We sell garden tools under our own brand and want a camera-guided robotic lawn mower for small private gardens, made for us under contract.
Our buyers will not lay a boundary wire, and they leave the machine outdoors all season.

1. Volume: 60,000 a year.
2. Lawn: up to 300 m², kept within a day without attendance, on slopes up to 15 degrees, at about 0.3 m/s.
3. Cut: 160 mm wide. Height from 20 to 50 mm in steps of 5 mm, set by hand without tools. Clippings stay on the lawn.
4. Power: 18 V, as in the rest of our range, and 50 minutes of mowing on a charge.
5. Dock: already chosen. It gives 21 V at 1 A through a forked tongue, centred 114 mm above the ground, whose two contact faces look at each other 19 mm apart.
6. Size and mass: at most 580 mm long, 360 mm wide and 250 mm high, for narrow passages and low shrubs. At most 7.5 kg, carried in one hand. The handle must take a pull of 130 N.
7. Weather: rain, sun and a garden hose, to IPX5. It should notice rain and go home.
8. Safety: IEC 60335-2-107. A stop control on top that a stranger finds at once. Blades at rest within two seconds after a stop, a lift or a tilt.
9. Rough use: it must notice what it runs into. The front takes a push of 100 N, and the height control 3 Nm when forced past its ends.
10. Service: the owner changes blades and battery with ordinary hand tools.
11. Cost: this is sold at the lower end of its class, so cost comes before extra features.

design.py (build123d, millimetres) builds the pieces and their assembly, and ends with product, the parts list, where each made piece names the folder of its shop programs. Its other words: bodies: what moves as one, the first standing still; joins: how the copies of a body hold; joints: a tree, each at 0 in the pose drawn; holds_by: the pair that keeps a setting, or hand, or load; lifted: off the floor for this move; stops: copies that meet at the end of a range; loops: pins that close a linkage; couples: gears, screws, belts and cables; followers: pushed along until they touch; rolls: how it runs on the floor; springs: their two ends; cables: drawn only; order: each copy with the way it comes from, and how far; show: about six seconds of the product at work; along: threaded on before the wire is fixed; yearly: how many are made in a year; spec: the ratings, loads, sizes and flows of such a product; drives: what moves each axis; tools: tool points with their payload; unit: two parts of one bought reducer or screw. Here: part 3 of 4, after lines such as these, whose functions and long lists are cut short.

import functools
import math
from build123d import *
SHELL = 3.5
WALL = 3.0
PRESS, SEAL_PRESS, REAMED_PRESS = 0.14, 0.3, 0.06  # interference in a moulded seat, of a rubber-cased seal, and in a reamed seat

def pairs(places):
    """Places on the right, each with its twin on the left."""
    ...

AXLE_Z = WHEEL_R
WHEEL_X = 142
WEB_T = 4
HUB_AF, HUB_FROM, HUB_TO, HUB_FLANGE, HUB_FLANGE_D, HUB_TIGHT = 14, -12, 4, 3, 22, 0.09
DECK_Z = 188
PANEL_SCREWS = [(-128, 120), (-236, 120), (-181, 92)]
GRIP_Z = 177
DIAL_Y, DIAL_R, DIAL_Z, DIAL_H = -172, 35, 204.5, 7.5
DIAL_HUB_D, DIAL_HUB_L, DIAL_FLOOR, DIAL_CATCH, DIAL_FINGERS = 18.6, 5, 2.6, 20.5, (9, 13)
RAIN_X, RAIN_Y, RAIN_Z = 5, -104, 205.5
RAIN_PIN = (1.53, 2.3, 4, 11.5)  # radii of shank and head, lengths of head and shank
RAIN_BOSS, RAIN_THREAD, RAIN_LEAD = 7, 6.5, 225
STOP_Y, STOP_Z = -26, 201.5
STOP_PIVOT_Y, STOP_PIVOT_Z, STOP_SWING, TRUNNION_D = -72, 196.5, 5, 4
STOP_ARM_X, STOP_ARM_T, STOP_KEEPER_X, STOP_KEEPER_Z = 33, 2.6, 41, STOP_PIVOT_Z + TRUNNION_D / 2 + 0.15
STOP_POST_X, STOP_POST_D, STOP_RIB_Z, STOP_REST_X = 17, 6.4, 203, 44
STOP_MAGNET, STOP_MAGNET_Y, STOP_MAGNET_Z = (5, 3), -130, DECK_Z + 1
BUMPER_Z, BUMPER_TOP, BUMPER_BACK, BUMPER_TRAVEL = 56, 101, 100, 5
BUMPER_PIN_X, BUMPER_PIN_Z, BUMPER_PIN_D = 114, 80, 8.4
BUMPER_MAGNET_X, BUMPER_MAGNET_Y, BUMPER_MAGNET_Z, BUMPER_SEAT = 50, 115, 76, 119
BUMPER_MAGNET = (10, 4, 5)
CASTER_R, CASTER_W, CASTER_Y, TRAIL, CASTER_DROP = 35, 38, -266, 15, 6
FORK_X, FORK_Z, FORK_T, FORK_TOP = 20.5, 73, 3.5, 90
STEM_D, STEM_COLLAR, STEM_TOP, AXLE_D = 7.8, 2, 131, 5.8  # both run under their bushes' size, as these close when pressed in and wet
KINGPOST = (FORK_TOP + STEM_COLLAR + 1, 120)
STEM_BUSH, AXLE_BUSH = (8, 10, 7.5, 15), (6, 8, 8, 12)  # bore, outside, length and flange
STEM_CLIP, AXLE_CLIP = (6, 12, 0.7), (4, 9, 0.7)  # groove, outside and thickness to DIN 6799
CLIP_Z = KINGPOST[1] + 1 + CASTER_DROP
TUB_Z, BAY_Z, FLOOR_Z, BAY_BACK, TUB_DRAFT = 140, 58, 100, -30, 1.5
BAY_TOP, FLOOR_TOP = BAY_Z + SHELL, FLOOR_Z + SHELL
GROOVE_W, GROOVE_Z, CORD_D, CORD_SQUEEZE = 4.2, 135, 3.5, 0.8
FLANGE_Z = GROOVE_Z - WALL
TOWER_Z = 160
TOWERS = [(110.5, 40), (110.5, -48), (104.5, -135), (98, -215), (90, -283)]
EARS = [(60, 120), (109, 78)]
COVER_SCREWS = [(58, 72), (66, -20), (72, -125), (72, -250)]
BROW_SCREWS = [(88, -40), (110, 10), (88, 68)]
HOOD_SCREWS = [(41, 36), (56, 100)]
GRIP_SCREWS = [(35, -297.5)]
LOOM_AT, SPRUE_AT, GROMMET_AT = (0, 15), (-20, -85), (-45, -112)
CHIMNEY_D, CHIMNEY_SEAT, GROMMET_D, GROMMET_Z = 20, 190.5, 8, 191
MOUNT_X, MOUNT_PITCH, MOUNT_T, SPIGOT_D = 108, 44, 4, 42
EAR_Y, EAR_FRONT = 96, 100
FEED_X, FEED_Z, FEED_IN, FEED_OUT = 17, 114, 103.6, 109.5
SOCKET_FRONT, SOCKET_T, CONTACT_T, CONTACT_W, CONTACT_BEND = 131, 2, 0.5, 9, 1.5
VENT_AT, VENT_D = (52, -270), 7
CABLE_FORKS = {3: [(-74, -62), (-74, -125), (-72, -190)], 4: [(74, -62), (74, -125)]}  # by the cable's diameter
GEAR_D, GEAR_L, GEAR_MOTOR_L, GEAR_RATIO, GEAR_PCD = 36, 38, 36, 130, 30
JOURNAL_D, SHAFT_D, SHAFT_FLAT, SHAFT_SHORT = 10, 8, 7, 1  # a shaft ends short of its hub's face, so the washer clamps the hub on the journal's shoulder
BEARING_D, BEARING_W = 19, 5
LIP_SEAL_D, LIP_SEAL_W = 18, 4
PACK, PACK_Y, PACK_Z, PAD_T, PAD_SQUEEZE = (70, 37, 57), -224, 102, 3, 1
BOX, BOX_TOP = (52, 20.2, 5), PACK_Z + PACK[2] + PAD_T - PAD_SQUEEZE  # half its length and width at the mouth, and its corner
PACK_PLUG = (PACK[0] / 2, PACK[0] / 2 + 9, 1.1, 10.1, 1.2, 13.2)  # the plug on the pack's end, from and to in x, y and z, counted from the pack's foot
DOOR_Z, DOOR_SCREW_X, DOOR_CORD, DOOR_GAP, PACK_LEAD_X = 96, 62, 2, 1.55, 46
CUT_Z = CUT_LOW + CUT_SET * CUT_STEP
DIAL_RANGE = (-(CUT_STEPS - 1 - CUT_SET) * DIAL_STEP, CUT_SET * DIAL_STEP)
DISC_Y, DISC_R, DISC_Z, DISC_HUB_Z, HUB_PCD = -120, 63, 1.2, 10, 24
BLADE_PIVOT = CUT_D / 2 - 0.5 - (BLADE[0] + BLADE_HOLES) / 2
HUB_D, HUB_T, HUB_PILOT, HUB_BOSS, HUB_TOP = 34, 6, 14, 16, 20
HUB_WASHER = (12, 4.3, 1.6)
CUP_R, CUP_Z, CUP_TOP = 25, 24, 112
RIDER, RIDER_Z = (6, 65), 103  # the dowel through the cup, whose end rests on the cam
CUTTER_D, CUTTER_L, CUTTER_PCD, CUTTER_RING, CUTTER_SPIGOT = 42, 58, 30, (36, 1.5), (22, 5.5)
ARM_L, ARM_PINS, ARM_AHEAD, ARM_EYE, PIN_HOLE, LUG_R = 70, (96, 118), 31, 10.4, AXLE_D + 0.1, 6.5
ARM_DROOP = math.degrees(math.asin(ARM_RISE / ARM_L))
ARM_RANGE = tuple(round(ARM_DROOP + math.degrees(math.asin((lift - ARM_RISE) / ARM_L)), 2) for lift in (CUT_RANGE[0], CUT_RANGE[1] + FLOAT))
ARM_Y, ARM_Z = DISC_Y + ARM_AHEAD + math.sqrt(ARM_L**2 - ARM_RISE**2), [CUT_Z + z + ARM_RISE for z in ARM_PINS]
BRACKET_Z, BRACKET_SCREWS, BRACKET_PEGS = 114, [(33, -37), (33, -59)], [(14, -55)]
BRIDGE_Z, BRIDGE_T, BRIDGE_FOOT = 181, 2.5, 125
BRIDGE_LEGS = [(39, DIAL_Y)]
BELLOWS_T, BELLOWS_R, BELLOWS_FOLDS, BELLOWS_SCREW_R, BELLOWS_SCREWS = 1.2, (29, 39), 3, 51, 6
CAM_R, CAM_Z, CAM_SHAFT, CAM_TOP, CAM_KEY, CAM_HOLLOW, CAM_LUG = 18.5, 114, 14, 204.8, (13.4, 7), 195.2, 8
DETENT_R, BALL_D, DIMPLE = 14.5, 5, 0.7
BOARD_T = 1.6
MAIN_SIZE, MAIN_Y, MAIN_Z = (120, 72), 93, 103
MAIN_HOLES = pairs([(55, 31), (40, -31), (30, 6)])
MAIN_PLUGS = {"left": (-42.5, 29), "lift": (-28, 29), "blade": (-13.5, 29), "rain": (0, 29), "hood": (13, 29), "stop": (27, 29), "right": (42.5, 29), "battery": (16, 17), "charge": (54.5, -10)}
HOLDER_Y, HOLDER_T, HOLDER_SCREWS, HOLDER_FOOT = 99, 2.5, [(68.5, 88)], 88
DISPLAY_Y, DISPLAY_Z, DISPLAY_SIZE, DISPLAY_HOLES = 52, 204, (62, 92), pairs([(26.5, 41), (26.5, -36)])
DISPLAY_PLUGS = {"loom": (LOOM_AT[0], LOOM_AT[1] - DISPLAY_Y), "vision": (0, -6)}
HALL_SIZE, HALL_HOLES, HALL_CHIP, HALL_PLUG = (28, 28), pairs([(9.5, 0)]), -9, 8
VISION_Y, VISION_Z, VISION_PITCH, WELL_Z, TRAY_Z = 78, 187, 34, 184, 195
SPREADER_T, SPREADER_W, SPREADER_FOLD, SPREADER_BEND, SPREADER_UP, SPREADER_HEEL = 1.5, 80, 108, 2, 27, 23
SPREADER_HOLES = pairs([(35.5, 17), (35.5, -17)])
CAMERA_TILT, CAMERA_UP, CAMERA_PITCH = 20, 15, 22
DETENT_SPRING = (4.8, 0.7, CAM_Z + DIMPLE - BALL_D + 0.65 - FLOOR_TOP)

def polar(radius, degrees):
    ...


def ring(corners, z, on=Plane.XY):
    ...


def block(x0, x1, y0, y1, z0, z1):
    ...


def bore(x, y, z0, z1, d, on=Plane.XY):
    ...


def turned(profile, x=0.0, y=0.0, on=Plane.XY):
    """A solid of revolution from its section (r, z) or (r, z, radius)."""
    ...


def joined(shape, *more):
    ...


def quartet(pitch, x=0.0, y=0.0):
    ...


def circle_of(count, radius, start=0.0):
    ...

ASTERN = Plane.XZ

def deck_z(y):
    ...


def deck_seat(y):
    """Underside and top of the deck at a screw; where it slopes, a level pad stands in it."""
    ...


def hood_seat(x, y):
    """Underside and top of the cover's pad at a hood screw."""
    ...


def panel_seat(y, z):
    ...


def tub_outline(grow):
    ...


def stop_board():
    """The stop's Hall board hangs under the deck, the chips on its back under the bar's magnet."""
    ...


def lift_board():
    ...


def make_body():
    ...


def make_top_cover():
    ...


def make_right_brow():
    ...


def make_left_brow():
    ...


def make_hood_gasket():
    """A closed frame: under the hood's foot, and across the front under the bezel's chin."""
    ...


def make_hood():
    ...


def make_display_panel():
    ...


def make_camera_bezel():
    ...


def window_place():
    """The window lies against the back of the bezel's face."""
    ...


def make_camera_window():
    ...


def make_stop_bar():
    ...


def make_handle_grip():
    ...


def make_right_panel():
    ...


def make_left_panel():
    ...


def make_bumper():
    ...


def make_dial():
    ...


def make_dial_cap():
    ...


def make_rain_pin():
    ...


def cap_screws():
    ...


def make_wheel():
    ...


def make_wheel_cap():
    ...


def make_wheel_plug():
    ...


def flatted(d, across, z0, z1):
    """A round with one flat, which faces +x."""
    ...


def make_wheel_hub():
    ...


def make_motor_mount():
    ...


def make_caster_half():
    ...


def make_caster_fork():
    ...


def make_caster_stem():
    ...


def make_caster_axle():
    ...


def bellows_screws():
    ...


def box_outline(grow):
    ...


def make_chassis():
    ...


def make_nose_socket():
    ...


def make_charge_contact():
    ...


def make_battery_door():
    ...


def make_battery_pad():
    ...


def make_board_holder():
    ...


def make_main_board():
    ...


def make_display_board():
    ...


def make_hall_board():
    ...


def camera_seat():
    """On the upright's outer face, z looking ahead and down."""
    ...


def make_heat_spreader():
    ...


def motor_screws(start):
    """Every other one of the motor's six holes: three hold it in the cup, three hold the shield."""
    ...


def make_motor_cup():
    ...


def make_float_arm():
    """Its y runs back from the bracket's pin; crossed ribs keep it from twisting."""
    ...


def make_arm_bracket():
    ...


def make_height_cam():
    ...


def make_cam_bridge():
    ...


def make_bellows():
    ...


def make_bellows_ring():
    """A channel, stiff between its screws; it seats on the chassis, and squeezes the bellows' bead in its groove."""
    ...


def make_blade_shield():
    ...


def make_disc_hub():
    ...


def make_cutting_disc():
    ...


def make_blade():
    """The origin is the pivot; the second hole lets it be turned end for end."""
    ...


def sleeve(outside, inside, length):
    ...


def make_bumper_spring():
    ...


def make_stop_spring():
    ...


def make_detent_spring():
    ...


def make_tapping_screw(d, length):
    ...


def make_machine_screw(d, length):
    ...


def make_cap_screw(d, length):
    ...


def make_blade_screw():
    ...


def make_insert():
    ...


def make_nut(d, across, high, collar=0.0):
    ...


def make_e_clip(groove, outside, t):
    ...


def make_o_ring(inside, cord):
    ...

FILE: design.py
def make_slug(d, length, edge=0.2):
    """A magnet or a dowel."""
    with BuildPart() as slug:
        Cylinder(d / 2, length, align=(Align.CENTER, Align.CENTER, Align.MIN))
        chamfer(slug.edges().filter_by(GeomType.CIRCLE), edge)
    return slug.part


def make_ball():
    with BuildPart() as ball:
        Sphere(BALL_D / 2)
    return ball.part


def make_lip_seal():
    r, out, w = JOURNAL_D / 2, LIP_SEAL_D / 2, LIP_SEAL_W
    with BuildPart() as seal:
        add(turned([(out, w), (r + 0.8, w), (r + 0.02, 0.9), (r + 0.02, 0.5), (r + 1, 0), (r + 1.7, 0.3), (r + 1.8, w - 1), (out - 1, w - 1), (out - 1, 0), (out, 0)]))
    return seal.part


def make_bush(inside, outside, length, flange):
    with BuildPart() as bush:
        add(turned([(inside / 2, 1), (flange / 2, 1), (flange / 2, 0), (outside / 2, 0), (outside / 2, 1.8 - length), (outside / 2 - 0.45, 1 - length), (inside / 2, 1 - length)]))
    return bush.part


def make_kingpost_cap():
    with BuildPart() as cap:
        add(turned([(7.6, -5), (8.9, -5), (8.9, 14, 2.3), (0, 14), (0, 12.7), (7.6, 12.7, 1)]))
    return cap.part


def make_grommet():
    """Moulded on the rain sensor's two leads, and 15 % larger than its hole."""
    r, low = 1.15 * GROMMET_D / 2, DECK_Z - SHELL - GROMMET_Z
    with BuildPart() as grommet:
        add(turned([(0, 2), (r + 1.6, 2, 0.8), (r + 1.6, 0), (r, 0), (r, low), (r + 0.3, low), (r - 1.2, low - 2.5), (0, low - 2.5)]))
        with GridLocations(0, 2, 1, 2):
            Cylinder(0.6, 20, mode=Mode.SUBTRACT)
    return grommet.part


def make_vent():
    r = VENT_D / 2
    with BuildPart() as vent:
        add(turned([(0, -3.5), (6.5, -3.5, 1), (6.5, 0), (r - 0.05, 0), (r - 0.05, SHELL), (r + 0.4, SHELL), (r - 0.5, SHELL + 2.5), (r - 1.3, SHELL + 2.5), (r - 1.3, -1.5), (0, -1.5)]))
    return vent.part


def cord_on(path, d):
    with BuildPart() as cord:
        with BuildSketch(Plane(path @ 0, z_dir=path % 0)):
            Circle(d / 2)
        sweep(path=path)
    return cord.part


def make_sealing_cord():
    return cord_on(ring(tub_outline(GROOVE_W / 2), GROOVE_Z + CORD_D / 2), CORD_D)


def make_door_seal():
    return cord_on(ring(box_outline(DOOR_GAP / 2 - 0.1), DOOR_Z + 1.5), DOOR_CORD)


def make_ring_terminal():
    with BuildPart() as terminal:
        with BuildSketch():
            Circle(2.8)
            with Locations((0, 4)):
                Rectangle(3.4, 8)
            Circle(1.6, mode=Mode.SUBTRACT)
        extrude(amount=0.8)
        add(bore(0, 2.2, -7.2, -16, 4, ASTERN))
    return terminal.part


# The wheel's gearmotor, from the gearbox's face: three planetary stages behind it, then the brushless motor.
def make_gearbox():
    with BuildPart() as case:
        add(turned([(7.4, 0), (GEAR_D / 2 - 0.5, 0), (GEAR_D / 2, -0.5), (GEAR_D / 2, -GEAR_L), (3, -GEAR_L), (3, 3 - GEAR_L), (14, 3 - GEAR_L), (14, -8), (JOURNAL_D / 2 + 0.03, -8), (JOURNAL_D / 2 + 0.03, -0.5), (7.4, -0.5)]))
        with PolarLocations(GEAR_PCD / 2, 4):
            add(bore(0, 0, 0, -7, 3), mode=Mode.SUBTRACT)
    return case.part


def make_gearbox_output():
    hub, end = WHEEL_X - MOUNT_X + HUB_FROM, WHEEL_X - MOUNT_X + HUB_TO
    with BuildPart() as output:
        add([bore(0, 0, -33, -8.2, 27), bore(0, 0, -9, hub, JOURNAL_D + 0.004), flatted(SHAFT_D, SHAFT_FLAT, hub, end - SHAFT_SHORT), turned([(0, end - 2), (3, end - 2), (3, end + 9.3), (2.4, end + 10), (0, end + 10)])])
        add(bore(0, 0, -34, -26, 6), mode=Mode.SUBTRACT)
    return output.part


def make_wheel_stator():
    back = -GEAR_L - GEAR_MOTOR_L
    with BuildPart() as stator:
        add(turned([(1.63, -GEAR_L), (GEAR_D / 2 - 0.1, -GEAR_L), (GEAR_D / 2 - 0.1, back, 1.5), (0, back), (0, back + 2), (1.63, back + 2), (1.63, back + 6), (8.4, back + 6), (8.4, -GEAR_L - 4), (1.63, -GEAR_L - 4)]))
    return stator.part


def make_wheel_rotor():
    back = -GEAR_L - GEAR_MOTOR_L
    with BuildPart() as rotor:
        add([bore(0, 0, back + 2.3, -28, 3.2), bore(0, 0, back + 6.3, -GEAR_L - 4.3, 16), bore(0, 0, -34, -27, 5.4)])
    return rotor.part


def make_cutter_stator():
    """Its spigot pilots cup and shield, and holds the shaft's seal."""
    z, r, spigot, nose = CUP_Z + WALL, JOURNAL_D / 2 + 0.03, CUTTER_SPIGOT[0] / 2, CUP_Z + WALL - CUTTER_SPIGOT[1]
    seal = (LIP_SEAL_D - SEAL_PRESS) / 2
    with BuildPart() as stator:
        add(turned([(r, nose + LIP_SEAL_W), (seal, nose + LIP_SEAL_W), (seal, nose + 0.4), (seal + 0.3, nose), (spigot - 0.5, nose), (spigot, nose + 0.5), (spigot, z), (CUTTER_D / 2, z, 0.6), (CUTTER_D / 2, z + CUTTER_L, 2),
                    (0, z + CUTTER_L), (0, z + CUTTER_L - 2), (r, z + CUTTER_L - 2), (r, z + CUTTER_L - 10), (11, z + CUTTER_L - 10), (11, z + 9), (r, z + 9)]))
        with PolarLocations(CUTTER_PCD / 2, 6):
            add(bore(0, 0, z, z + 7.5, 4), mode=Mode.SUBTRACT)
        add(bore(0, CUTTER_PCD / 2, z, z + 3, 3), mode=Mode.SUBTRACT)
    return stator.part


def make_cutter_rotor():
    z, end = CUP_Z + WALL, DISC_HUB_Z - WALL + SHAFT_SHORT
    with BuildPart() as rotor:
        add([flatted(SHAFT_D, SHAFT_FLAT, end, HUB_TOP), bore(0, 0, HUB_TOP, z + CUTTER_L - 2.3, JOURNAL_D), bore(0, 0, z + 9.3, z + CUTTER_L - 10.3, 21.2)])
        add(bore(0, 0, end, end + 12, 4), mode=Mode.SUBTRACT)
    return rotor.part


def plug_nose(grow):
    """What of the plug snaps into the pack's end, in the free sixth cell place."""
    x, _, y0, y1, z0, z1 = PACK_PLUG
    core = block(x - 6 - grow, x + 1, y0 + 1 - grow, y1 - 1 + grow, z0 + 1.4 - grow, z1 - 1.4 + grow)
    return joined(core, block(x - 5 - grow, x - 4 + grow, y0 + 2 - grow, y1 - 2 + grow, z0 + 1 - grow, z1 - 1 + grow))


def make_battery_plug():
    with BuildPart() as plug:
        add([block(*PACK_PLUG), plug_nose(0)])
    return plug.part


def make_battery():
    with BuildPart() as pack:
        Box(*PACK, align=(Align.CENTER, Align.CENTER, Align.MIN))
        fillet(pack.edges().filter_by(Axis.X), 6)
        add(plug_nose(0.1), mode=Mode.SUBTRACT)
    return pack.part

def make_vision_module():
    with BuildPart() as module:
        with BuildSketch(Plane.XY.offset(4)):
            RectangleRounded(42, 42, 2)
        extrude(amount=BOARD_T)
        add([block(-9, 9, -9, 9, 0, 4), block(12, 17, -9, 9, 5, 7.5), block(-19, -14, -6, 6, 5, 10), block(-8, 6, -7, 7, 5, 7)] + [bore(x, y, 0, 4, 4.6) for x, y in quartet(VISION_PITCH)])
        add([bore(x, y, 0, 5, 2.5) for x, y in quartet(VISION_PITCH)], mode=Mode.SUBTRACT)
    return module.part


def make_camera():
    with BuildPart() as camera:
        add([block(-14, 14, -10, 10, 4.5, 6.1), block(-8, 8, -8, 8, 6, 14), turned([(0, 14), (6, 14), (6, 24), (7, 24), (7, 28.5), (5, 28.5), (0, 30)])]
            + [bore(x, 0, 0, 4.5, 4.6) for x in (CAMERA_PITCH / 2, -CAMERA_PITCH / 2)])
        add([bore(x, 0, 0, 4.5, 2.5) for x in (CAMERA_PITCH / 2, -CAMERA_PITCH / 2)], mode=Mode.SUBTRACT)
    return camera.part


# Where things stand
UP, DOWN, AHEAD, BACK = (0, 0, 1), (0, 0, -1), (0, 1, 0), (0, -1, 0)
SIDES = (1, -1)
HERE = Location()


def facing(at, way):
    """A place whose z points that way: out of a screw's head, or along a spring."""
    return Plane(at, z_dir=way).location


def on_axle(side, x):
    return Plane((side * x, 0, AXLE_Z), x_dir=(0, side, 0), z_dir=(side, 0, 0)).location


wheels = [on_axle(side, WHEEL_X) for side in SIDES]
mounts = [on_axle(side, MOUNT_X) for side in SIDES]
deck = Location((0, DISC_Y, CUT_Z))
blades = [deck * Rot(0, 0, 120 * k) * Pos(BLADE_PIVOT, 0, 0) for k in range(3)]
dial = Location((0, DIAL_Y, DIAL_Z))
swivel = Location((0, CASTER_Y, 0))
caster_axle = Plane((0, CASTER_Y - TRAIL, CASTER_R), x_dir=(0, 1, 0), z_dir=(1, 0, 0)).location
main_board = Plane((0, MAIN_Y, MAIN_Z), x_dir=(1, 0, 0), z_dir=BACK).location
display_board = Location((0, DISPLAY_Y, DISPLAY_Z))
spreader = Location((0, VISION_Y, VISION_Z), (0, 0, 90))
camera = spreader * camera_seat().location
contacts = [Plane((side * FEED_X, FEED_OUT + SOCKET_T, FEED_Z), x_dir=(-side, 0, 0), z_dir=AHEAD).location for side in SIDES]
terminals = [Plane((side * FEED_X, FEED_IN - 2.4, FEED_Z), x_dir=(1, 0, 0), z_dir=BACK).location for side in SIDES]
bumper_pins = [facing((side * BUMPER_PIN_X, EAR_Y, BUMPER_PIN_Z), BACK) for side in SIDES]
bumper_magnets = [facing((side * BUMPER_MAGNET_X, BUMPER_MAGNET_Y, BUMPER_MAGNET_Z), BACK) for side in SIDES]
stop_keepers = [Location((side * STOP_KEEPER_X, STOP_PIVOT_Y, STOP_KEEPER_Z)) for side in SIDES]
rain_lugs = [Location((side * RAIN_X, RAIN_Y, RAIN_Z - RAIN_BOSS), (0, 0, RAIN_LEAD + 90)) * Rot(180, 0, 0) for side in SIDES]
cup_pins = [(0, DISC_Y + ARM_AHEAD, CUT_Z + z) for z in ARM_PINS]
bracket_pins = [(0, ARM_Y, z) for z in ARM_Z]
arm_pins = [Plane(p, x_dir=AHEAD, z_dir=(1, 0, 0)).location for p in cup_pins + bracket_pins]
ball_at = (0, DIAL_Y - DETENT_R, CAM_Z + DIMPLE - BALL_D / 2)
OVER = Rot(180, 0, 0)
deck_screws = [(x, y, deck_seat(y)[0]) for x, y in pairs(COVER_SCREWS + BROW_SCREWS)]
flat_deck_screws = [p for p in deck_screws if deck_z(p[1]) == DECK_Z]
pad_screws = [p for p in deck_screws if deck_z(p[1]) < DECK_Z]

if __name__ == "__main__":
    wheel, cap, plug, hub, mount, half = make_wheel(), make_wheel_cap(), make_wheel_plug(), make_wheel_hub(), make_motor_mount(), make_caster_half()
    big, stout, medium, long, small, slim = (make_tapping_screw(*size) for size in ((4.2, 16), (4.2, 13), (3.5, 13), (3.5, 16), (2.9, 9.5), (2.9, 13)))
    blade, hall, bush, lip_seal, washer, tiny = make_blade(), make_hall_board(), make_bush(*STEM_BUSH), make_lip_seal(), sleeve(12, 4.3, 1), make_machine_screw(2.5, 5)
    m3, m4, m4_long, m3_nut = make_machine_screw(3, 10), make_machine_screw(4, 8), make_machine_screw(4, 12), make_nut(3, 5.5, 2.4)
    pin, clip, lug = make_caster_axle(), make_e_clip(*AXLE_CLIP), make_ring_terminal()
    assembly = Compound(children=[
        HERE * make_chassis(),  # Chassis-1
        HERE * make_body(),  # Body-1
        HERE * make_top_cover(),  # Top cover-1
        HERE * make_right_brow(),  # Right brow-1
        HERE * make_left_brow(),  # Left brow-1
        HERE * make_right_panel(),  # Right panel-1
        HERE * make_left_panel(),  # Left panel-1
        HERE * make_handle_grip(),  # Handle grip-1
        HERE * make_hood(),  # Hood-1
        HERE * make_hood_gasket(),  # Hood gasket-1
        HERE * make_display_panel(),  # Display panel-1
        HERE * make_camera_bezel(),  # Camera bezel-1
        window_place() * make_camera_window(),  # Camera window-1
        *[Pos(side * RAIN_X, RAIN_Y, RAIN_Z) * make_rain_pin() for side in SIDES],  # Rain pin
        *[p * lug for p in rain_lugs],  # Rain terminal
        *[p * Pos(0, 0, 0.8) * m3_nut for p in rain_lugs],  # Rain nut
        HERE * make_sealing_cord(),  # Sealing cord-1
        Pos(*VENT_AT, FLOOR_Z) * make_vent(),  # Vent-1
        Pos(*GROMMET_AT, GROMMET_Z) * make_grommet(),  # Grommet-1
        Pos(*LOOM_AT, CHIMNEY_SEAT + 1.4) * make_o_ring(CHIMNEY_D, 2),  # Chimney O-ring-1
        *[facing((x, y, TOWER_Z - WALL), DOWN) * stout for x, y in pairs(TOWERS)],  # Body screw
        *[facing((x, y, FLANGE_Z), DOWN) * stout for x, y in pairs(EARS)],  # Body screw
        *[facing(p, DOWN) * medium for p in flat_deck_screws],  # Deck screw
        *[facing(p, DOWN) * long for p in pad_screws],  # Long deck screw
        *[facing((side * panel_seat(y, z), y, z), (-side, 0, 0)) * medium for side in SIDES for y, z in PANEL_SCREWS],  # Panel screw
        *[facing((x, y, hood_seat(x, y)[0]), DOWN) * slim for x, y in pairs(HOOD_SCREWS)],  # Hood screw
        *[facing((x, y, GRIP_Z + 1.5), DOWN) * small for x, y in pairs(GRIP_SCREWS)],  # Grip screw
        HERE * make_stop_bar(),  # Stop bar-1
        Pos(STOP_ARM_X, STOP_MAGNET_Y, STOP_MAGNET_Z) * make_slug(*STOP_MAGNET),  # Stop magnet-1
        *[Pos(side * STOP_POST_X, STOP_Y, DECK_Z) * make_stop_spring() for side in SIDES],  # Stop spring
        *[p * sleeve(11, 3.7, 0.8) for p in stop_keepers],  # Stop washer
        *[p * Pos(0, 0, 0.8) * small for p in stop_keepers],  # Stop screw
        HERE * make_bumper(),  # Bumper-1
        *[p * Pos(0, 0, -BUMPER_MAGNET[2]) * sleeve(*BUMPER_MAGNET) for p in bumper_magnets],  # Bumper magnet
        *[p * medium for p in bumper_magnets],  # Magnet screw
        *[facing((side * BUMPER_PIN_X, EAR_FRONT, BUMPER_PIN_Z), AHEAD) * make_bumper_spring() for side in SIDES],  # Bumper spring
        *[p * washer for p in bumper_pins],  # Bumper washer
        *[p * Pos(0, 0, 1) * big for p in bumper_pins],  # Bumper screw
        HERE * make_nose_socket(),  # Nose socket-1
        *[p * make_charge_contact() for p in contacts],  # Charge contact
        *[p * Pos(0, 0, CONTACT_T) * make_machine_screw(3, 14) for p in contacts],  # Contact screw
        *[p * OVER * m3_nut for p in terminals],  # Sealing nut
        *[p * lug for p in terminals],  # Ring terminal
        *[p * Pos(0, 0, 0.8) * m3_nut for p in terminals],  # Contact nut
        *[p * mount for p in mounts],  # Motor mount
        *[p * make_gearbox() for p in mounts],  # Gearbox
        *[p * make_gearbox_output() for p in mounts],  # Gearbox output
        *[p * make_wheel_stator() for p in mounts],  # Wheel motor stator
        *[p * make_wheel_rotor() for p in mounts],  # Wheel motor rotor
        *[p * Pos(0, 0, z) * sleeve(BEARING_D, 13.4, BEARING_W) for p in mounts for z in (BEARING_W, 0)],  # Bearing outer ring
        *[p * Pos(0, 0, z) * sleeve(12.9, JOURNAL_D, BEARING_W) for p in mounts for z in (BEARING_W, 0)],  # Bearing inner ring
        *[p * Pos(0, 0, 2 * BEARING_W + 2) * lip_seal for p in mounts],  # Axle seal
        *[p * Pos(0, 0, -1.3) * make_o_ring(SPIGOT_D, 2) for p in mounts],  # Mount O-ring
        *[p * Pos(x, y, MOUNT_T) * m3 for p in mounts for x, y in circle_of(4, GEAR_PCD / 2)],  # Gearbox screw
        *[p * Pos(x, y, MOUNT_T) * big for p in mounts for x, y in quartet(MOUNT_PITCH)],  # Mount screw
        *[p * wheel for p in wheels],  # Wheel
        *[p * hub for p in wheels],  # Wheel hub
        *[p * cap for p in wheels],  # Wheel cap
        *[p * plug for p in wheels],  # Wheel plug
        *[p * Pos(x, y, -WEB_T / 2) * OVER * medium for p in wheels for x, y in cap_screws()],  # Cap screw
        *[p * Pos(0, 0, HUB_TO) * sleeve(18, 6.4, 1.6) for p in wheels],  # Wheel washer
        *[p * Pos(0, 0, HUB_TO + 1.6) * make_nut(6, 10, 5.2, 1.8) for p in wheels],  # Wheel nut
        swivel * Pos(0, 0, KINGPOST[1]) * bush,  # Caster bush-1
        swivel * Pos(0, 0, KINGPOST[0]) * OVER * bush,  # Caster bush-2
        swivel * Pos(0, 0, KINGPOST[1]) * make_kingpost_cap(),  # Kingpost cap-1
        swivel * make_caster_fork(),  # Caster fork-1
        swivel * make_caster_stem(),  # Caster stem-1
        swivel * Pos(0, 0, CLIP_Z) * make_e_clip(*STEM_CLIP),  # Stem clip-1
        swivel * Pos(0, 0, STEM_TOP - 2) * make_slug(5, 2),  # Lift magnet-1
        caster_axle * pin,  # Caster axle-1
        caster_axle * Pos(0, 0, FORK_X + FORK_T + 0.1) * clip,  # Axle clip-1
        *[caster_axle * turn * half for turn in (HERE, OVER)],  # Caster half
        *[caster_axle * turn * Pos(0, 0, CASTER_W / 2) * make_bush(*AXLE_BUSH) for turn in (HERE, OVER)],  # Axle bush
        HERE * make_arm_bracket(),  # Arm bracket-1
        *[Pos(x, y, BRACKET_Z + WALL) * medium for x, y in pairs(BRACKET_SCREWS)],  # Bracket screw
        *[Location(p, (ARM_DROOP, 0, 0)) * make_float_arm() for p in bracket_pins],  # Float arm
        *[p * pin for p in arm_pins],  # Arm pin
        *[p * Pos(0, 0, FORK_X + FORK_T + 0.1) * clip for p in arm_pins],  # Arm clip
        Pos(0, DIAL_Y, 0) * make_height_cam(),  # Height cam-1
        Pos(*ball_at) * make_ball(),  # Detent ball-1
        Pos(*ball_at[:2], FLOOR_TOP) * make_detent_spring(),  # Detent spring-1
        HERE * make_cam_bridge(),  # Cam bridge-1
        *[Pos(x, y, BRIDGE_FOOT + WALL) * medium for x, y in pairs(BRIDGE_LEGS)],  # Bridge screw
        Pos(0, DIAL_Y, DECK_Z + 5.7) * make_o_ring(CAM_SHAFT, 2),  # Dial O-ring-1
        dial * make_dial(),  # Dial-1
        dial * make_dial_cap(),  # Dial cap-1
        dial * Pos(0, 0, DIAL_FLOOR) * make_tapping_screw(3.5, 9.5),  # Dial screw-1
        deck * make_motor_cup(),  # Motor cup-1
        deck * facing((0, CUP_R + 1, RIDER_Z), BACK) * make_slug(*RIDER, 0.6),  # Rider pin-1
        deck * make_cutter_stator(),  # Blade motor stator-1
        deck * make_cutter_rotor(),  # Blade motor rotor-1
        deck * Pos(0, 0, CUP_Z + WALL - CUTTER_SPIGOT[1] + LIP_SEAL_W) * OVER * lip_seal,  # Cutter seal-1
        deck * Pos(0, 0, CUP_Z + WALL - 0.3 * CUTTER_RING[1]) * make_o_ring(*CUTTER_RING),  # Cutter O-ring-1
        deck * make_bellows(),  # Bellows-1
        Pos(0, DISC_Y, FLOOR_Z) * make_bellows_ring(),  # Bellows ring-1
        *[facing((x, y, FLOOR_Z - WALL), DOWN) * medium for x, y in bellows_screws()],  # Ring screw
        deck * make_blade_shield(),  # Blade shield-1
        *[deck * Pos(x, y, CUP_Z) * OVER * make_cap_screw(4, 8) for x, y in motor_screws(0)],  # Motor screw
        *[deck * Pos(x, y, CUP_Z - WALL) * OVER * m4_long for x, y in motor_screws(60)],  # Shield screw
        deck * make_disc_hub(),  # Disc hub-1
        deck * Pos(0, 0, DISC_HUB_Z - WALL) * OVER * sleeve(*HUB_WASHER),  # Hub washer-1
        deck * Pos(0, 0, DISC_HUB_Z - WALL - HUB_WASHER[2]) * OVER * m4_long,  # Hub screw-1
        deck * make_cutting_disc(),  # Cutting disc-1
        *[deck * Pos(x, y, DISC_HUB_Z - WALL) * OVER * m4 for x, y in circle_of(3, HUB_PCD / 2, 60)],  # Disc screw
        *[p * Pos(0, 0, DISC_Z) * OVER * make_insert() for p in blades],  # Blade insert
        *[p * blade for p in blades],  # Blade
        *[p * make_blade_screw() for p in blades],  # Blade screw
        Pos(0, PACK_Y, BOX_TOP - PAD_T) * make_battery_pad(),  # Battery pad-1
        Pos(0, PACK_Y, PACK_Z) * make_battery(),  # Battery-1
        Pos(0, PACK_Y, PACK_Z) * make_battery_plug(),  # Battery plug-1
        HERE * make_battery_door(),  # Battery door-1
        HERE * make_door_seal(),  # Door seal-1
        *[facing((side * DOOR_SCREW_X, PACK_Y, DOOR_Z - WALL), DOWN) * big for side in SIDES],  # Door screw
        HERE * make_board_holder(),  # Board holder-1
        *[Pos(x, y, HOLDER_FOOT + WALL) * medium for x, y in pairs(HOLDER_SCREWS)],  # Holder screw
        main_board * make_main_board(),  # Main board-1
        *[main_board * Pos(x, y, BOARD_T) * small for x, y in MAIN_HOLES],  # Main board screw
        *[p * hall for p in (lift_board(), stop_board())],  # Hall board
        *[p * Pos(x, y, BOARD_T) * small for p in (lift_board(), stop_board()) for x, y in HALL_HOLES],  # Hall board screw
        display_board * make_display_board(),  # Display board-1
        *[display_board * Pos(x, y, 0) * OVER * small for x, y in DISPLAY_HOLES],  # Display board screw
        spreader * make_heat_spreader(),  # Heat spreader-1
        *[facing((x, VISION_Y + y, VISION_Z), DOWN) * small for x, y in SPREADER_HOLES],  # Spreader screw
        spreader * Pos(0, 0, SPREADER_T) * make_vision_module(),  # Vision module-1
        *[spreader * Pos(x, y, 0) * OVER * tiny for x, y in quartet(VISION_PITCH)],  # Module screw
        camera * make_camera(),  # Camera-1
        *[camera * Pos(side * CAMERA_PITCH / 2, 0, -SPREADER_T) * OVER * tiny for side in SIDES],  # Camera screw
    ])


def moulded(name, material, finish):
    return {name: {"folder": name.lower().replace(" ", "_"), "material": material, "finish": finish}}


def standard(size, *names, finish="stainless steel"):
    return {name: {"bought": size, "finish": finish} for name in names}


def sold(name, what, material, finish, grams, **more):
    return {name: {"bought": what, "material": material, "finish": finish, "grams": grams, **more}}


def thread(male, d, pitch, x, y, z0, z1):
    return {"male": male, "d": d, "pitch": pitch, "from": [x, y, z0], "to": [x, y, z1]}


def copies(name, first, last=None):
    """Copies first to last, or the first so many."""
    return [f"{name}-{k}" for k in (range(first, last + 1) if last else range(1, first + 1))]


def put(what, way=None, travel=30):
    return {"put": [what] if isinstance(what, str) else what, **({"from": list(way), "travel": travel} if way else {})}


def cable(d, finish, *points):
    """Points are (x, y, z) on the frame, or (body, x, y, z); a point followed by its direction is a pair."""
    spots = [(p[0], p[1]) if len(p) == 2 else (p, None) for p in points]
    at = [Vector(p[-3:]) for p, _ in spots]
    ways = [Vector(way) if way else (at[k + 1] - at[k]).normalized() + (at[k] - at[k - 1]).normalized() for k, (_, way) in enumerate(spots)]
    return {"d": d, "finish": finish, "through": [[p[0] if len(p) == 4 else "frame", [round(v, 2) for v in q], [round(v, 3) for v in way.normalized()]] for (p, _), q, way in zip(spots, at, ways)]}


def socket_of(name, high=7):
    x, z = MAIN_PLUGS[name]
    return x, MAIN_Y - BOARD_T - high, MAIN_Z + z


def wheel_drive(k, side):
    out, back = (side, 0, 0), (-side, 0, 0)
    rings = lambda n: [f"Bearing outer ring-{n}", f"Bearing inner ring-{n}"]
    return [
        {"group": f"drive {k}", "steps": [
            put(f"Motor mount-{k}"), put(rings(2 * k - 1), back), put(rings(2 * k), back),
            put([f"{name}-{k}" for name in ("Gearbox", "Gearbox output", "Wheel motor stator", "Wheel motor rotor")], back, 70),
            put(copies("Gearbox screw", 4 * k - 3, 4 * k), out), put(f"Axle seal-{k}", out, 45), put(f"Mount O-ring-{k}", back, 90)]},
        put(f"@drive {k}", out, 110), put(copies("Mount screw", 4 * k - 3, 4 * k), out)]


def road_wheel(k, side):
    out, back = (side, 0, 0), (-side, 0, 0)
    return [
        {"group": f"wheel {k}", "steps": [put(f"Wheel-{k}"), put(f"Wheel hub-{k}", back), put(f"Wheel cap-{k}", out), put(copies("Cap screw", 4 * k - 3, 4 * k), back)]},
        put(f"@wheel {k}", out, 60), put(f"Wheel washer-{k}", out), put(f"Wheel nut-{k}", out), put(f"Wheel plug-{k}", out, 15)]


def wheel_copies(k):
    return ([f"{name}-{k}" for name in ("Wheel", "Wheel hub", "Wheel cap", "Wheel plug", "Wheel washer", "Wheel nut", "Gearbox output")]
            + copies("Cap screw", 4 * k - 3, 4 * k) + copies("Bearing inner ring", 2 * k - 1, 2 * k))


BLACK, DARK, GREY, NATURAL = "#1d1d1f plastic", "#343436 plastic", "#7f8994 plastic", "#e9e7e0 plastic"
GEARMOTOR = "brushless planetary gearbox motor 36 mm, 18 V 12 W, 130:1, 32 rpm, 2 N m, Hall sensors"
BLADE_MOTOR = "brushless motor 42 mm, 18 V 40 W, 3000 rpm, 0.13 N m at 2.9 A, Hall sensors, sealed ball bearings"
AXLE_BEARING = "deep-groove ball bearing 6800-2RS, 10 x 19 x 5"
LIP_SEAL = "rotary shaft seal 10 x 18 x 4, nbr"
RING_LUG = "crimp ring lug M3, 0.5-1.5 mm2, 16 long"
LEFT, RIGHT = (-1, 0, 0), (1, 0, 0)
shaft_end = WHEEL_X - MOUNT_X + HUB_TO
motor_lead_x = MOUNT_X - GEAR_L - GEAR_MOTOR_L + 6
lift_plug = (lift_board() * Pos(0, HALL_PLUG, BOARD_T + 6)).position
stop_plug = (stop_board() * Pos(0, HALL_PLUG, BOARD_T + 6)).position
display_plug = lambda name: (DISPLAY_PLUGS[name][0], DISPLAY_Y + DISPLAY_PLUGS[name][1], DISPLAY_Z - 6)
ribbon = (camera * Pos(0, 0, 5.3)).position + Vector(0, *polar(10, 90 - CAMERA_TILT))

product = {
    "name": "Robotic lawn mower with camera guidance, 160 mm cut",
    "yearly": 60000,
    "pieces": {
        **moulded("Chassis", "PP-GF30", BLACK), **moulded("Body", "ASA", DARK), **moulded("Top cover", "ASA", BLACK),
        **moulded("Right brow", "ASA", BLACK), **moulded("Left brow", "ASA", BLACK), **moulded("Right panel", "ASA", GREY), **moulded("Left panel", "ASA", GREY),
        **moulded("Handle grip", "ASA", BLACK), **moulded("Hood", "ASA", "#28282a plastic"), **moulded("Display panel", "PC", "#08080a clear"),
        **moulded("Camera bezel", "ASA", BLACK), **moulded("Camera window", "PC", "#141c4a clear"), **moulded("Stop bar", "ASA", "#e3262b plastic"),
        **moulded("Bumper", "PP", "#b4b4b6 plastic"), **moulded("Nose socket", "PBT-GF30", BLACK), **moulded("Motor mount", "PA6-GF30", BLACK),
        **moulded("Wheel", "PP-GF30", "#2c2c2e plastic"), **moulded("Wheel cap", "ASA", GREY), **moulded("Wheel plug", "ASA", GREY),
        **moulded("Caster fork", "PA6-GF30", BLACK), **moulded("Caster half", "PP", BLACK), **moulded("Height cam", "acetal (POM)", NATURAL),
        **moulded("Cam bridge", "PA6-GF30", DARK), **moulded("Dial", "ASA", "#3f78e8 plastic"), **moulded("Dial cap", "ASA", BLACK),
        **moulded("Motor cup", "PA6-GF30", DARK), **moulded("Bellows", "rubber EPDM", "black rubber"), **moulded("Bellows ring", "PP-GF30", BLACK),
        **moulded("Blade shield", "PP-GF30", BLACK), **moulded("Cutting disc", "PA6-GF30", DARK), **moulded("Battery door", "PP-GF30", BLACK), **moulded("Board holder", "PP-GF30", DARK),
        **moulded("Float arm", "PA6-GF30", DARK), **moulded("Arm bracket", "PA6-GF30", DARK),
        "Wheel hub": {"folder": "wheel_hub", "material": "sintered stainless steel", "finish": "stainless steel"},
        "Disc hub": {"folder": "disc_hub", "material": "aluminium 6061-T6", "finish": "aluminium", "threads": [thread(False, 4, 0.7, x, y, DISC_HUB_Z, DISC_HUB_Z + HUB_T) for x, y in circle_of(3, HUB_PCD / 2, 60)]},
        "Blade": {"folder": "blade", "material": "stainless steel 420", "finish": "stainless steel"},
        "Caster stem": {"folder": "caster_stem", "material": "stainless steel 304", "finish": "stainless steel"},
        **{name: {"folder": "caster_axle", "material": "stainless steel 304", "finish": "stainless steel"} for name in ("Caster axle", "Arm pin")},
        "Rain pin": {"folder": "rain_pin", "material": "stainless steel 304", "finish": "stainless steel", "threads": [thread(True, 3, 0.5, 0, 0, -RAIN_THREAD, -RAIN_PIN[3])]},
        "Charge contact": {"folder": "charge_contact", "material": "phosphor bronze", "finish": "nickel"},
        "Heat spreader": {"folder": "heat_spreader", "material": "aluminium 5052-H32", "finish": "aluminium"},
        "Battery pad": {"folder": "battery_pad", "material": "foam", "finish": "black foam"},
        **{name: {"folder": name.lower().replace(" ", "_"), "material": "stainless steel 304", "finish": "stainless steel"} for name in ("Bumper spring", "Stop spring", "Detent spring")},
        **{name: {"folder": name.lower().replace(" ", "_"), "material": "FR4", "finish": "green"} for name in ("Main board", "Display board", "Hall board")},
        **sold("Gearbox", GEARMOTOR, "steel", "steel", 165, threads=[thread(False, 3, 0.5, x, y, 0, -7) for x, y in circle_of(4, GEAR_PCD / 2)]),
        **sold("Gearbox output", GEARMOTOR, "steel", "steel", 90, threads=[thread(True, 6, 1, 0, 0, shaft_end - SHAFT_SHORT, shaft_end + 10)]),
        **sold("Wheel motor stator", GEARMOTOR, "steel", "zinc steel", 160), **sold("Wheel motor rotor", GEARMOTOR, "steel", "blackened steel", 40),
        **sold("Blade motor stator", BLADE_MOTOR, "steel", "zinc steel", 350, threads=[thread(False, 4, 0.7, x, y, CUP_Z + WALL, CUP_Z + WALL + 7.5) for x, y in circle_of(6, CUTTER_PCD / 2)]),
        **sold("Blade motor rotor", BLADE_MOTOR, "steel", "steel", 115, threads=[thread(False, 4, 0.7, 0, 0, DISC_HUB_Z - WALL + SHAFT_SHORT, DISC_HUB_Z - WALL + SHAFT_SHORT + 12)]),
        **sold("Bearing outer ring", AXLE_BEARING, "steel", "steel", 3.4), **sold("Bearing inner ring", AXLE_BEARING, "steel", "steel", 2),
        **sold("Battery", "lithium-ion battery pack 5S1P 18650, 18 V (20 V max) 2 Ah, with protection board, thermistor and 3-pole socket", "lithium-ion cells in PVC", "#2a62b8 plastic", 300),
        **sold("Battery plug", "angled latching plug, 3-pole, 10 A, for the battery pack's socket", "PA6", "black plastic", 3),
        **sold("Vision module", "vision processor module 42 x 42, 5 V 2 W, MIPI camera input, UART, with thermal pad", "FR4", "green", 22, threads=[thread(False, 2.5, 0.45, x, y, 0, 5) for x, y in quartet(VISION_PITCH)]),
        **sold("Camera", "wide-angle camera module 2 MP, MIPI, lens M12 x 0.5", "FR4 and glass", "black plastic", 14, threads=[thread(False, 2.5, 0.45, side * CAMERA_PITCH / 2, 0, 0, 4.5) for side in SIDES]),
        **sold("Blade screw", "mower blade shoulder screw M4 x 6, shoulder 5.5 x 1.3, with locking patch", "stainless steel 304", "stainless steel", 2, threads=[thread(True, 4, 0.7, 0, 0, DISC_Z, DISC_Z + 6)]),
        **sold("Axle seal", LIP_SEAL, "rubber NBR", "black rubber", 1.5), **sold("Cutter seal", LIP_SEAL, "rubber NBR", "black rubber", 1.5),
        **sold("Door seal", "O-ring 86 x 2, nbr, laid round the door's spigot", "rubber NBR", "black rubber", 1.1),
        **sold("Sealing cord", "silicone sealing cord 3.5 mm, spliced to a ring", "silicone", "grey rubber", 12),
        **sold("Hood gasket", "self-adhesive closed-cell foam strip 2 mm thick", "foam", "black foam", 0.4),
        **sold("Kingpost cap", "push-on round end cap for 15.5 mm, 19 long, epdm", "rubber EPDM", "black rubber", 2),
        **sold("Bumper magnet", "ring magnet NdFeB N35 10 x 4 x 5, axial, nickel plated", "NdFeB", "nickel", 2.5),
        **sold("Deck screw", "self-sealing pan head tapping screw 3.5 x 13", "stainless steel 304", "stainless steel", 1.3, threads=[thread(True, 3.5, -1.575, 0, 0, 0, -13)]),
        **sold("Long deck screw", "self-sealing pan head tapping screw 3.5 x 16", "stainless steel 304", "stainless steel", 1.5, threads=[thread(True, 3.5, -1.575, 0, 0, 0, -16)]),
        **sold("Hood screw", "self-sealing pan head tapping screw 2.9 x 13", "stainless steel 304", "stainless steel", 0.8, threads=[thread(True, 2.9, -1.305, 0, 0, 0, -13)]),
        **sold("Gearbox screw", "self-sealing pan head screw M3 x 10, with locking patch", "stainless steel 304", "stainless steel", 0.9, threads=[thread(True, 3, 0.5, 0, 0, 0, -10)]),
        **sold("Sealing nut", "self-sealing nut M3, 5.5 across flats, sealed on face and thread", "stainless steel 304", "stainless steel", 0.35, threads=[thread(False, 3, 0.5, 0, 0, 0, 2.4)]),
        **sold("Vent", "self-sealing snap-in breather vent with ePTFE membrane, for a 7 mm hole", "PA6", "dark grey plastic", 0.6),
        **sold("Grommet", "push-in sealing grommet, cone-ended, for an 8 mm hole, moulded on a two-core lead", "rubber", "black rubber", 1, flexible=True),
        **sold("Caster bush", "flanged plain bush 8 x 10 x 7.5, flange 15, plastic", "filled pa6 with solid lubricant", "dark grey plastic", 0.45),
        **sold("Axle bush", "flanged plain bush 6 x 8 x 8, flange 12, plastic", "filled pa6 with solid lubricant", "dark grey plastic", 0.35),
        **sold("Ring terminal", RING_LUG, "copper", "tin", 0.6), **sold("Rain terminal", RING_LUG, "copper", "tin", 0.6),
        **sold("Wheel washer", "large or penny washer ISO7093 M6, 18 x 1.6, stainless", "stainless steel 304", "stainless steel", 2.8),
        **sold("Bumper washer", "large or penny washer ISO7093 M4, 12 x 1, stainless", "stainless steel 304", "stainless steel", 0.8),
        **sold("Hub washer", "large heavy washer DIN7349 M4, 12 x 1.6, stainless", "stainless steel 304", "stainless steel", 1.2),
        **sold("Stop washer", "large or penny washer ISO7093 M3.5, 11 x 0.8, stainless", "stainless steel 304", "stainless steel", 0.5),
        **standard("TAPPING 4.2x16", "Mount screw", "Bumper screw", "Door screw"), **standard("TAPPING 4.2x13", "Body screw"),
        **standard("TAPPING 3.5x13", "Panel screw", "Magnet screw", "Cap screw", "Bridge screw", "Ring screw", "Bracket screw", "Holder screw"), **standard("TAPPING 3.5x9.5", "Dial screw"),
        **standard("TAPPING 2.9x9.5", "Grip screw", "Stop screw", "Main board screw", "Hall board screw", "Display board screw", "Spreader screw"),
        **standard("ISO7045 M2.5x5", "Module screw", "Camera screw"), **standard("ISO7045 M3x14", "Contact screw"),
        **standard("ISO7045 M4x8", "Disc screw"), **standard("ISO7045 M4x12", "Shield screw", "Hub screw"), **standard("ISO4762 M4x8", "Motor screw"),
        **standard("ISO4032 M3", "Contact nut", "Rain nut"), **standard("ISO7040 M6", "Wheel nut"),
        **standard("DIN6799 6", "Stem clip"), **standard("DIN6799 4", "Axle clip", "Arm clip"), **standard("ISO2338 6x65", "Rider pin"), **standard("BALL 5", "Detent ball"), **standard("INSERT M4x6", "Blade insert", finish="brass"),
        **standard("ORING 42x2", "Mount O-ring", finish="black rubber"), **standard("ORING 14x2", "Dial O-ring", finish="black rubber"), **standard("ORING 36x1.5", "Cutter O-ring", finish="black rubber"),
        **standard("ORING 20x2", "Chimney O-ring", finish="black rubber"), **standard("MAGNET 5x3", "Stop magnet", finish="nickel"), **standard("MAGNET 5x2", "Lift magnet", finish="nickel"),
    },
    "bodies": {
        "frame": ["Chassis-1"],
        "right wheel": wheel_copies(1), "left wheel": wheel_copies(2),
        "right rotor": ["Wheel motor rotor-1"], "left rotor": ["Wheel motor rotor-2"],
        "dial": ["Height cam-1", "Dial-1", "Dial cap-1", "Dial screw-1"],
        "detent": ["Detent ball-1"],
        "deck": ["Motor cup-1", "Rider pin-1", "Blade motor stator-1", "Cutter seal-1", "Cutter O-ring-1", "Blade shield-1", *copies("Motor screw", 3), *copies("Shield screw", 3), *copies("Arm pin", 2), *copies("Arm clip", 2)],
        "lower arm": ["Float arm-1"], "upper arm": ["Float arm-2"],
        "disc": ["Blade motor rotor-1", "Disc hub-1", "Hub washer-1", "Hub screw-1", "Cutting disc-1", *copies("Disc screw", 3), *copies("Blade insert", 3), *copies("Blade screw", 3)],
        **{f"blade {k}": [f"Blade-{k}"] for k in (1, 2, 3)},
        "caster": ["Caster fork-1", "Caster stem-1", "Stem clip-1", "Lift magnet-1", "Caster axle-1", "Axle clip-1"],
        "caster wheel": copies("Caster half", 2) + copies("Axle bush", 2),
        "bumper": ["Bumper-1", *copies("Bumper magnet", 2), *copies("Magnet screw", 2), *copies("Bumper washer", 2), *copies("Bumper screw", 2)],
        "stop bar": ["Stop bar-1", "Stop magnet-1"],
    },
    "joins": [
        ["Display panel-1", "Hood-1", "glue"], ["Camera bezel-1", "Hood-1", "glue"], ["Camera window-1", "Camera bezel-1", "glue"], ["Vent-1", "Chassis-1", "snap"],
        ["Grommet-1", "Body-1", "snap"], ["Dial cap-1", "Dial-1", "snap"], ["Stem clip-1", "Caster stem-1", "snap"], ["Axle clip-1", "Caster axle-1", "snap"],
        ["Stop magnet-1", "Stop bar-1", "glue"], ["Lift magnet-1", "Caster stem-1", "glue"], ["Caster stem-1", "Caster fork-1", "press"], ["Caster half-1", "Caster half-2", "weld"],
        ["Cutter seal-1", "Blade motor stator-1", "press"], ["Rider pin-1", "Motor cup-1", "press"], ["Kingpost cap-1", "Chassis-1", "press"], ["Hood gasket-1", "Top cover-1", "glue"],
        ["Battery plug-1", "Battery-1", "snap"],
        # The inserts are knurled and melted in
        *[[f"Blade insert-{k}", "Cutting disc-1", "press"] for k in (1, 2, 3)],
        *[[f"Arm clip-{k}", f"Arm pin-{k}", "snap"] for k in (1, 2, 3, 4)],
        *[[f"Arm pin-{k}", "Motor cup-1" if k < 3 else "Arm bracket-1", "press"] for k in (1, 2, 3, 4)],
        *[[f"{a}-{k}", b, "press"] for k in (1, 2) for a, b in (("Rain pin", "Top cover-1"), ("Caster bush", "Chassis-1"))],
        *[[f"{a}-{k}", f"{b}-{k}", how] for k in (1, 2) for a, b, how in (("Wheel hub", "Wheel", "press"), ("Wheel plug", "Wheel cap", "snap"), ("Axle seal", "Motor mount", "press"), ("Axle bush", "Caster half", "press"))],
        *[[f"Bearing {a} ring-{n}", f"{b}-{(n + 1) // 2}", "press"] for n in (1, 2, 3, 4) for a, b in (("outer", "Motor mount"), ("inner", "Gearbox output"))],
    ],
    "joints": [
        *[{"name": f"{name} {part}", "type": "hinge", "on": "frame", "moves": f"{name} {part}", "at": [side * x, 0, AXLE_Z], "axis": list(LEFT)}
          for name, side in (("right", 1), ("left", -1)) for part, x in (("wheel", MOUNT_X + BEARING_W), ("rotor", MOUNT_X - GEAR_L - GEAR_MOTOR_L / 2))],
        {"name": "dial", "type": "hinge", "on": "frame", "moves": "dial", "at": [0, DIAL_Y, BRIDGE_Z], "axis": list(UP), "range": list(DIAL_RANGE), "holds_by": ["Detent ball-1", "Height cam-1"]},
        {"name": "detent", "type": "slide", "on": "frame", "moves": "detent", "at": list(ball_at), "axis": list(UP), "range": [-DIMPLE - 0.1, 0]},
        {"name": "deck", "type": "hinge", "on": "frame", "moves": "lower arm", "at": list(bracket_pins[0]), "axis": list(LEFT), "range": list(ARM_RANGE)},
        {"name": "cup", "type": "hinge", "on": "lower arm", "moves": "deck", "at": list(cup_pins[0]), "axis": list(RIGHT)},
        {"name": "upper arm", "type": "hinge", "on": "deck", "moves": "upper arm", "at": list(cup_pins[1]), "axis": list(LEFT)},
        {"name": "disc", "type": "hinge", "on": "deck", "moves": "disc", "at": [0, DISC_Y, CUT_Z + CUP_Z + 8], "axis": list(UP)},
        *[{"name": f"blade {k + 1}", "type": "hinge", "on": "disc", "moves": f"blade {k + 1}", "at": list(p.position), "axis": list(UP)} for k, p in enumerate(blades)],
        {"name": "caster", "type": "turn-slide", "on": "frame", "moves": "caster", "at": [0, CASTER_Y, sum(KINGPOST) / 2], "axis": list(UP), "range": [-CASTER_DROP, 0], "lifted": True},
        {"name": "caster wheel", "type": "hinge", "on": "caster", "moves": "caster wheel", "at": list(caster_axle.position), "axis": list(LEFT)},
        {"name": "bumper", "type": "slide", "on": "frame", "moves": "bumper", "at": [0, EAR_FRONT + 5, BUMPER_PIN_Z], "axis": list(BACK), "range": [0, BUMPER_TRAVEL]},
        {"name": "stop bar", "type": "hinge", "on": "frame", "moves": "stop bar", "at": [0, STOP_PIVOT_Y, STOP_PIVOT_Z], "axis": list(LEFT), "range": [0, STOP_SWING]},
    ],
    "loops": [{"between": ["upper arm", "frame"], "at": list(bracket_pins[1]), "axis": list(LEFT)}],
    "stops": [
        *[{"joint": "dial", "at": end, "between": ["Height cam-1", "Chassis-1"]} for end in DIAL_RANGE],
        {"joint": "deck", "at": ARM_RANGE[0], "between": ["Motor cup-1", "Chassis-1"]}, {"joint": "deck", "at": ARM_RANGE[1], "between": ["Motor cup-1", "Body-1"]},
        {"joint": "caster.slide", "at": 0, "between": ["Caster stem-1", "Caster bush-2"]}, {"joint": "caster.slide", "at": -CASTER_DROP, "between": ["Stem clip-1", "Caster bush-1"]},
        {"joint": "bumper", "at": 0, "between": ["Bumper washer-1", "Chassis-1"]}, {"joint": "bumper", "at": BUMPER_TRAVEL, "between": ["Bumper-1", "Chassis-1"]},
        *[{"joint": "stop bar", "at": end, "between": ["Stop bar-1", "Body-1"]} for end in (0, STOP_SWING)],
    ],
    "couples": [{"follows": f"{name} rotor", "drive": f"{name} wheel", "ratio": GEAR_RATIO, "between": [f"Wheel motor rotor-{k}", f"Gearbox output-{k}"], "unit": True} for k, name in ((1, "right"), (2, "left"))],
    "followers": [{"joint": "deck", "between": ["Rider pin-1", "Height cam-1"], "toward": -1}, {"joint": "detent", "between": ["Detent ball-1", "Height cam-1"], "toward": 1}],

    "springs": [
        *[{"copy": f"Bumper spring-{k + 1}", "from": ["frame", [side * BUMPER_PIN_X, EAR_FRONT, BUMPER_PIN_Z]], "to": ["bumper", [side * BUMPER_PIN_X, BUMPER_SEAT, BUMPER_PIN_Z]]} for k, side in enumerate(SIDES)],
        *[{"copy": f"Stop spring-{k + 1}", "from": ["frame", [side * STOP_POST_X, STOP_Y, DECK_Z]], "to": ["stop bar", [side * STOP_POST_X, STOP_Y, STOP_RIB_Z]]} for k, side in enumerate(SIDES)],
        {"copy": "Bellows-1", "from": ["frame", [0, DISC_Y, FLOOR_Z]], "to": ["deck", [0, DISC_Y, CUT_Z + CUP_Z]]},
        {"copy": "Detent spring-1", "from": ["frame", [*ball_at[:2], FLOOR_TOP]], "to": ["detent", [*ball_at[:2], FLOOR_TOP + DETENT_SPRING[2]]]},
    ],
    "drives": [
        *[{"joint": f"{name} wheel", "by": [f"Wheel motor stator-{k}", f"Wheel motor rotor-{k}"], "rated": 2, "peak": 3, "speed": 192} for k, name in ((1, "right"), (2, "left"))],
        {"joint": "disc", "by": ["Blade motor stator-1", "Blade motor rotor-1"], "rated": 0.13, "peak": 0.2, "speed": 18000},
    ],
    "tools": [{"on": "Cutting disc-1", "at": [0, DISC_Y, CUT_Z], "payload_kg": 0}],
    "rolls": {"along": list(AHEAD), "wheels": [["right wheel", "Wheel-1"], ["left wheel", "Wheel-2"], ["caster wheel", *copies("Caster half", 2)]]},
    # Rails. Battery 18 V (21 V full), 8 A fuse, 2.4 A on average, to the main board's battery plug.
    # The dock gives 21 V 1 A through the two nose contacts. The controller measures that current, and its charge switch ends the charge when the pack is full, under 0 C or over 45 C.
    # A power switch feeds all else. The panel's power key or the dock turns it on, and the controller holds it on; when off, only the key's 3.3 V standby draws, about 0.1 mA.
    # Motor rail 18 V, 7 A peak, through the safety switch. Three transistors in series hold it on: one for each channel of the stop bar's and the caster's Hall boards, one for the controller.
    # The controller reads all four lines and the rail itself. With the switch open, 220 ohms keep the bridges alive, so that they short the windings and brake; there is no holding brake.
    # 5 V 1.5 A from the step-down converter, for the motors' Hall sensors and, by the hood loom, the display board, vision module and camera; 3.3 V 0.3 A for controller, tilt sensor and Hall boards.
    # Each wheel motor (1.2 A peak) has a 4 A three-phase bridge, the blade motor (2.9 A rated, 4.4 A peak) three half bridges of 10 milliohms; each has one eight-core cable: three phases, three Hall signals, 5 V and ground.
    # A Hall board has two factory-set switches (on over 20.5 mT, off under 10.5), which pull their lines low only while the magnet is near: a broken lead or a lost magnet stops the mower.
    # The caster's magnet gives 31 mT on the ground and 5 lifted; the stop bar's 27 mT at rest and 6 pressed. A lifted nose is felt only by the tilt sensor, which must ignore 15 degrees of slope, so the blades turn on until then.
    # The bumper's two linear sensors are on the main board: 3.2 mT at rest, 4.8 with a corner pushed, 5.8 home. The controller trips 0.6 mT above rest, after 1.5 mm.
    # Over 1.6 N m at a wheel, or a still picture while the wheels turn, also counts as a hit.
    # The rain pins go to the main board, and the camera's ribbon to the vision module.
    # The leads to the top hang in loops, so that it lifts a hand's breadth before they are unplugged.
    "cables": [
        cable(4, "red rubber", ((PACK[0] / 2 + 5.5, PACK_Y + 5.6, PACK_Z + PACK_PLUG[5]), UP), ((PACK_LEAD_X, PACK_Y - 5, 139), UP), ((PACK_LEAD_X, PACK_Y, BOX_TOP + 2), UP), ((PACK_LEAD_X + 6, PACK_Y + 15, 179.5), (0.4, 1, 0)),
              (66, -171, 150), *[((x, y, FLOOR_TOP + 12), AHEAD) for x, y in CABLE_FORKS[4][::-1]], (56, 20, 118), (socket_of("battery", 12), AHEAD)),
        *[cable(4.5, "black rubber", (socket_of(name), BACK), ((side * 38, 26, 132), BACK), ((side * motor_lead_x, 0, AXLE_Z + GEAR_D / 2), DOWN)) for name, side in (("right", 1), ("left", -1))],
        cable(4.5, "black rubber", (socket_of("blade"), BACK), ((-20, 40, 134), BACK), (-48, -25, 146), ((-62, -100, 146), BACK),
              (("deck", -29, DISC_Y - 9, CUT_Z + 106), RIGHT), (("deck", -6, DISC_Y - 9, CUT_Z + CUP_Z + WALL + CUTTER_L), DOWN)),
        cable(4.5, "grey rubber", (socket_of("hood"), BACK), (24, 56, 138), ((52, 18, 148), BACK), ((28, -8, 150), LEFT), ((6, 1, 156), (-0.6, 0.65, 0.45)),
              ((*LOOM_AT, 180), UP), ((*LOOM_AT, DECK_Z), UP), (display_plug("loom"), UP)),
        cable(3, "grey rubber", (socket_of("stop", 6), BACK), ((29, 50, 128), BACK), (50, -20, 132), ((80, -85, 140), BACK), ((66, -128, 150), (-1, -0.3, 0.3)), (tuple(stop_plug), UP)),
        cable(3, "grey rubber", (socket_of("lift", 6), BACK), (-31, 62, 127), (-54, 34, 119), *[((x, y, FLOOR_TOP + 12), BACK) for x, y in CABLE_FORKS[3]],
              (-67, -240, 134), ((-38, -264, 160), (1, -0.2, 0)), (tuple(lift_plug), DOWN)),
        *[cable(2, colour, ((side * FEED_X, FEED_IN - 4.6, FEED_Z + 16), UP), ((side * FEED_X + 6, 94, 143 + side), (1, -0.5, 0.2)), ((44, 82 + side, 144 + side), (1, -0.4, -0.2)), ((57 + side, 72, 118), DOWN),
                (tuple(Vector(socket_of("charge")) + Vector(0, 0, 1.3 * side)), AHEAD)) for side, colour in ((1, "red rubber"), (-1, "black rubber"))],
        *[cable(1.2, "yellow rubber", (tuple((p * Pos(0, 16, 2.2)).position), (*polar(1, RAIN_LEAD), 0)), ((-32 + side, -138 - side, 194), LEFT), ((-62 - side, -124, 195), AHEAD),
                ((GROMMET_AT[0] - 7, GROMMET_AT[1] + side, 199), RIGHT), ((GROMMET_AT[0], GROMMET_AT[1] + side, GROMMET_Z + 2), DOWN), ((GROMMET_AT[0], GROMMET_AT[1] + side, 178), DOWN),
                ((-76 + side, -70, 164), AHEAD), (-42 + side, 10, 158), ((side, 56, 138), AHEAD), ((side, *socket_of("rain", 6)[1:]), AHEAD)) for side, p in zip(SIDES, rain_lugs)],
        cable(2, "grey rubber", ((0, display_plug("vision")[1] + 3, DISPLAY_Z - 2.6), AHEAD), ((0, VISION_Y - 19, VISION_Z + SPREADER_T + 8), AHEAD)),
        cable(0.3, "orange plastic", (tuple(ribbon), (0, *polar(1, 90 - CAMERA_TILT))), ((0, 120, 218.5), BACK), (0, 109, 206), ((0, VISION_Y + 17, VISION_Z + SPREADER_T + 6.6), BACK)),
    ],
    "order": [
        put("Chassis-1"), put("Vent-1", DOWN), put("Caster bush-1", UP), put("Caster bush-2", DOWN),
        {"group": "caster wheel", "steps": [put("Caster half-1"), put("Caster half-2", LEFT), put("Axle bush-1", RIGHT), put("Axle bush-2", LEFT)]},
        {"group": "caster", "steps": [put("Caster fork-1"), put("Caster stem-1", UP), put("Lift magnet-1", UP), put("@caster wheel", DOWN, 60), put("Caster axle-1", LEFT, 60), put("Axle clip-1", BACK, 25)]},
        put("@caster", DOWN, 60), put("Stem clip-1", LEFT, 25), put("Kingpost cap-1", UP), put("Hall board-1", UP), put(copies("Hall board screw", 2), UP),
        put("Detent spring-1", UP, 60), put("Detent ball-1", UP, 60), put("Height cam-1", UP, 70),
        {"group": "cutter", "steps": [
            put("Motor cup-1"), put("Cutter O-ring-1", UP, 110), put(["Blade motor stator-1", "Blade motor rotor-1"], UP, 125), put(copies("Motor screw", 3), DOWN), put("Cutter seal-1", DOWN), put("Rider pin-1", BACK, 70),
            put(copies("Float arm", 2), AHEAD), put(copies("Arm pin", 2), LEFT, 60), put(copies("Arm clip", 2), BACK, 15),
            put("Arm bracket-1", AHEAD, 70), put(copies("Arm pin", 3, 4), LEFT, 60), put(copies("Arm clip", 3, 4), BACK, 15)]},
        put("@cutter", UP, 180), put(copies("Bracket screw", 4), UP, 60), put("Cam bridge-1", UP, 90), put(copies("Bridge screw", 2), UP, 80),
        put("Battery pad-1", DOWN, 170), {"group": "pack", "steps": [put("Battery-1"), put("Battery plug-1", RIGHT)]}, put("@pack", DOWN, 170), {"group": "door", "steps": [put("Battery door-1"), put("Door seal-1", UP)]},
        {"put": ["@door"], "path": [[0, 0, -10], [0, 6, 0], [0, 0, -100]]}, put(copies("Door screw", 2), DOWN),
        put("Bellows-1", DOWN, 80), put("Bellows ring-1", DOWN, 80), put(copies("Ring screw", BELLOWS_SCREWS), DOWN, 80), put("Blade shield-1", DOWN), put(copies("Shield screw", 3), DOWN),
        put("Disc hub-1", DOWN), put("Hub washer-1", DOWN), put("Hub screw-1", DOWN),
        put("Nose socket-1", AHEAD), put(copies("Charge contact", 2), AHEAD), put(copies("Contact screw", 2), AHEAD, 40),
        put(copies("Sealing nut", 2), BACK, 15), put(copies("Ring terminal", 2), BACK, 15), put(copies("Contact nut", 2), BACK, 15),
        put(copies("Bumper spring", 2), AHEAD), {"group": "bumper", "steps": [put("Bumper-1"), put(copies("Bumper magnet", 2), BACK), put(copies("Magnet screw", 2), BACK)]},
        put("@bumper", AHEAD, 60), put(copies("Bumper washer", 2), BACK, 20), put(copies("Bumper screw", 2), BACK),
        *wheel_drive(1, 1), *wheel_drive(2, -1),
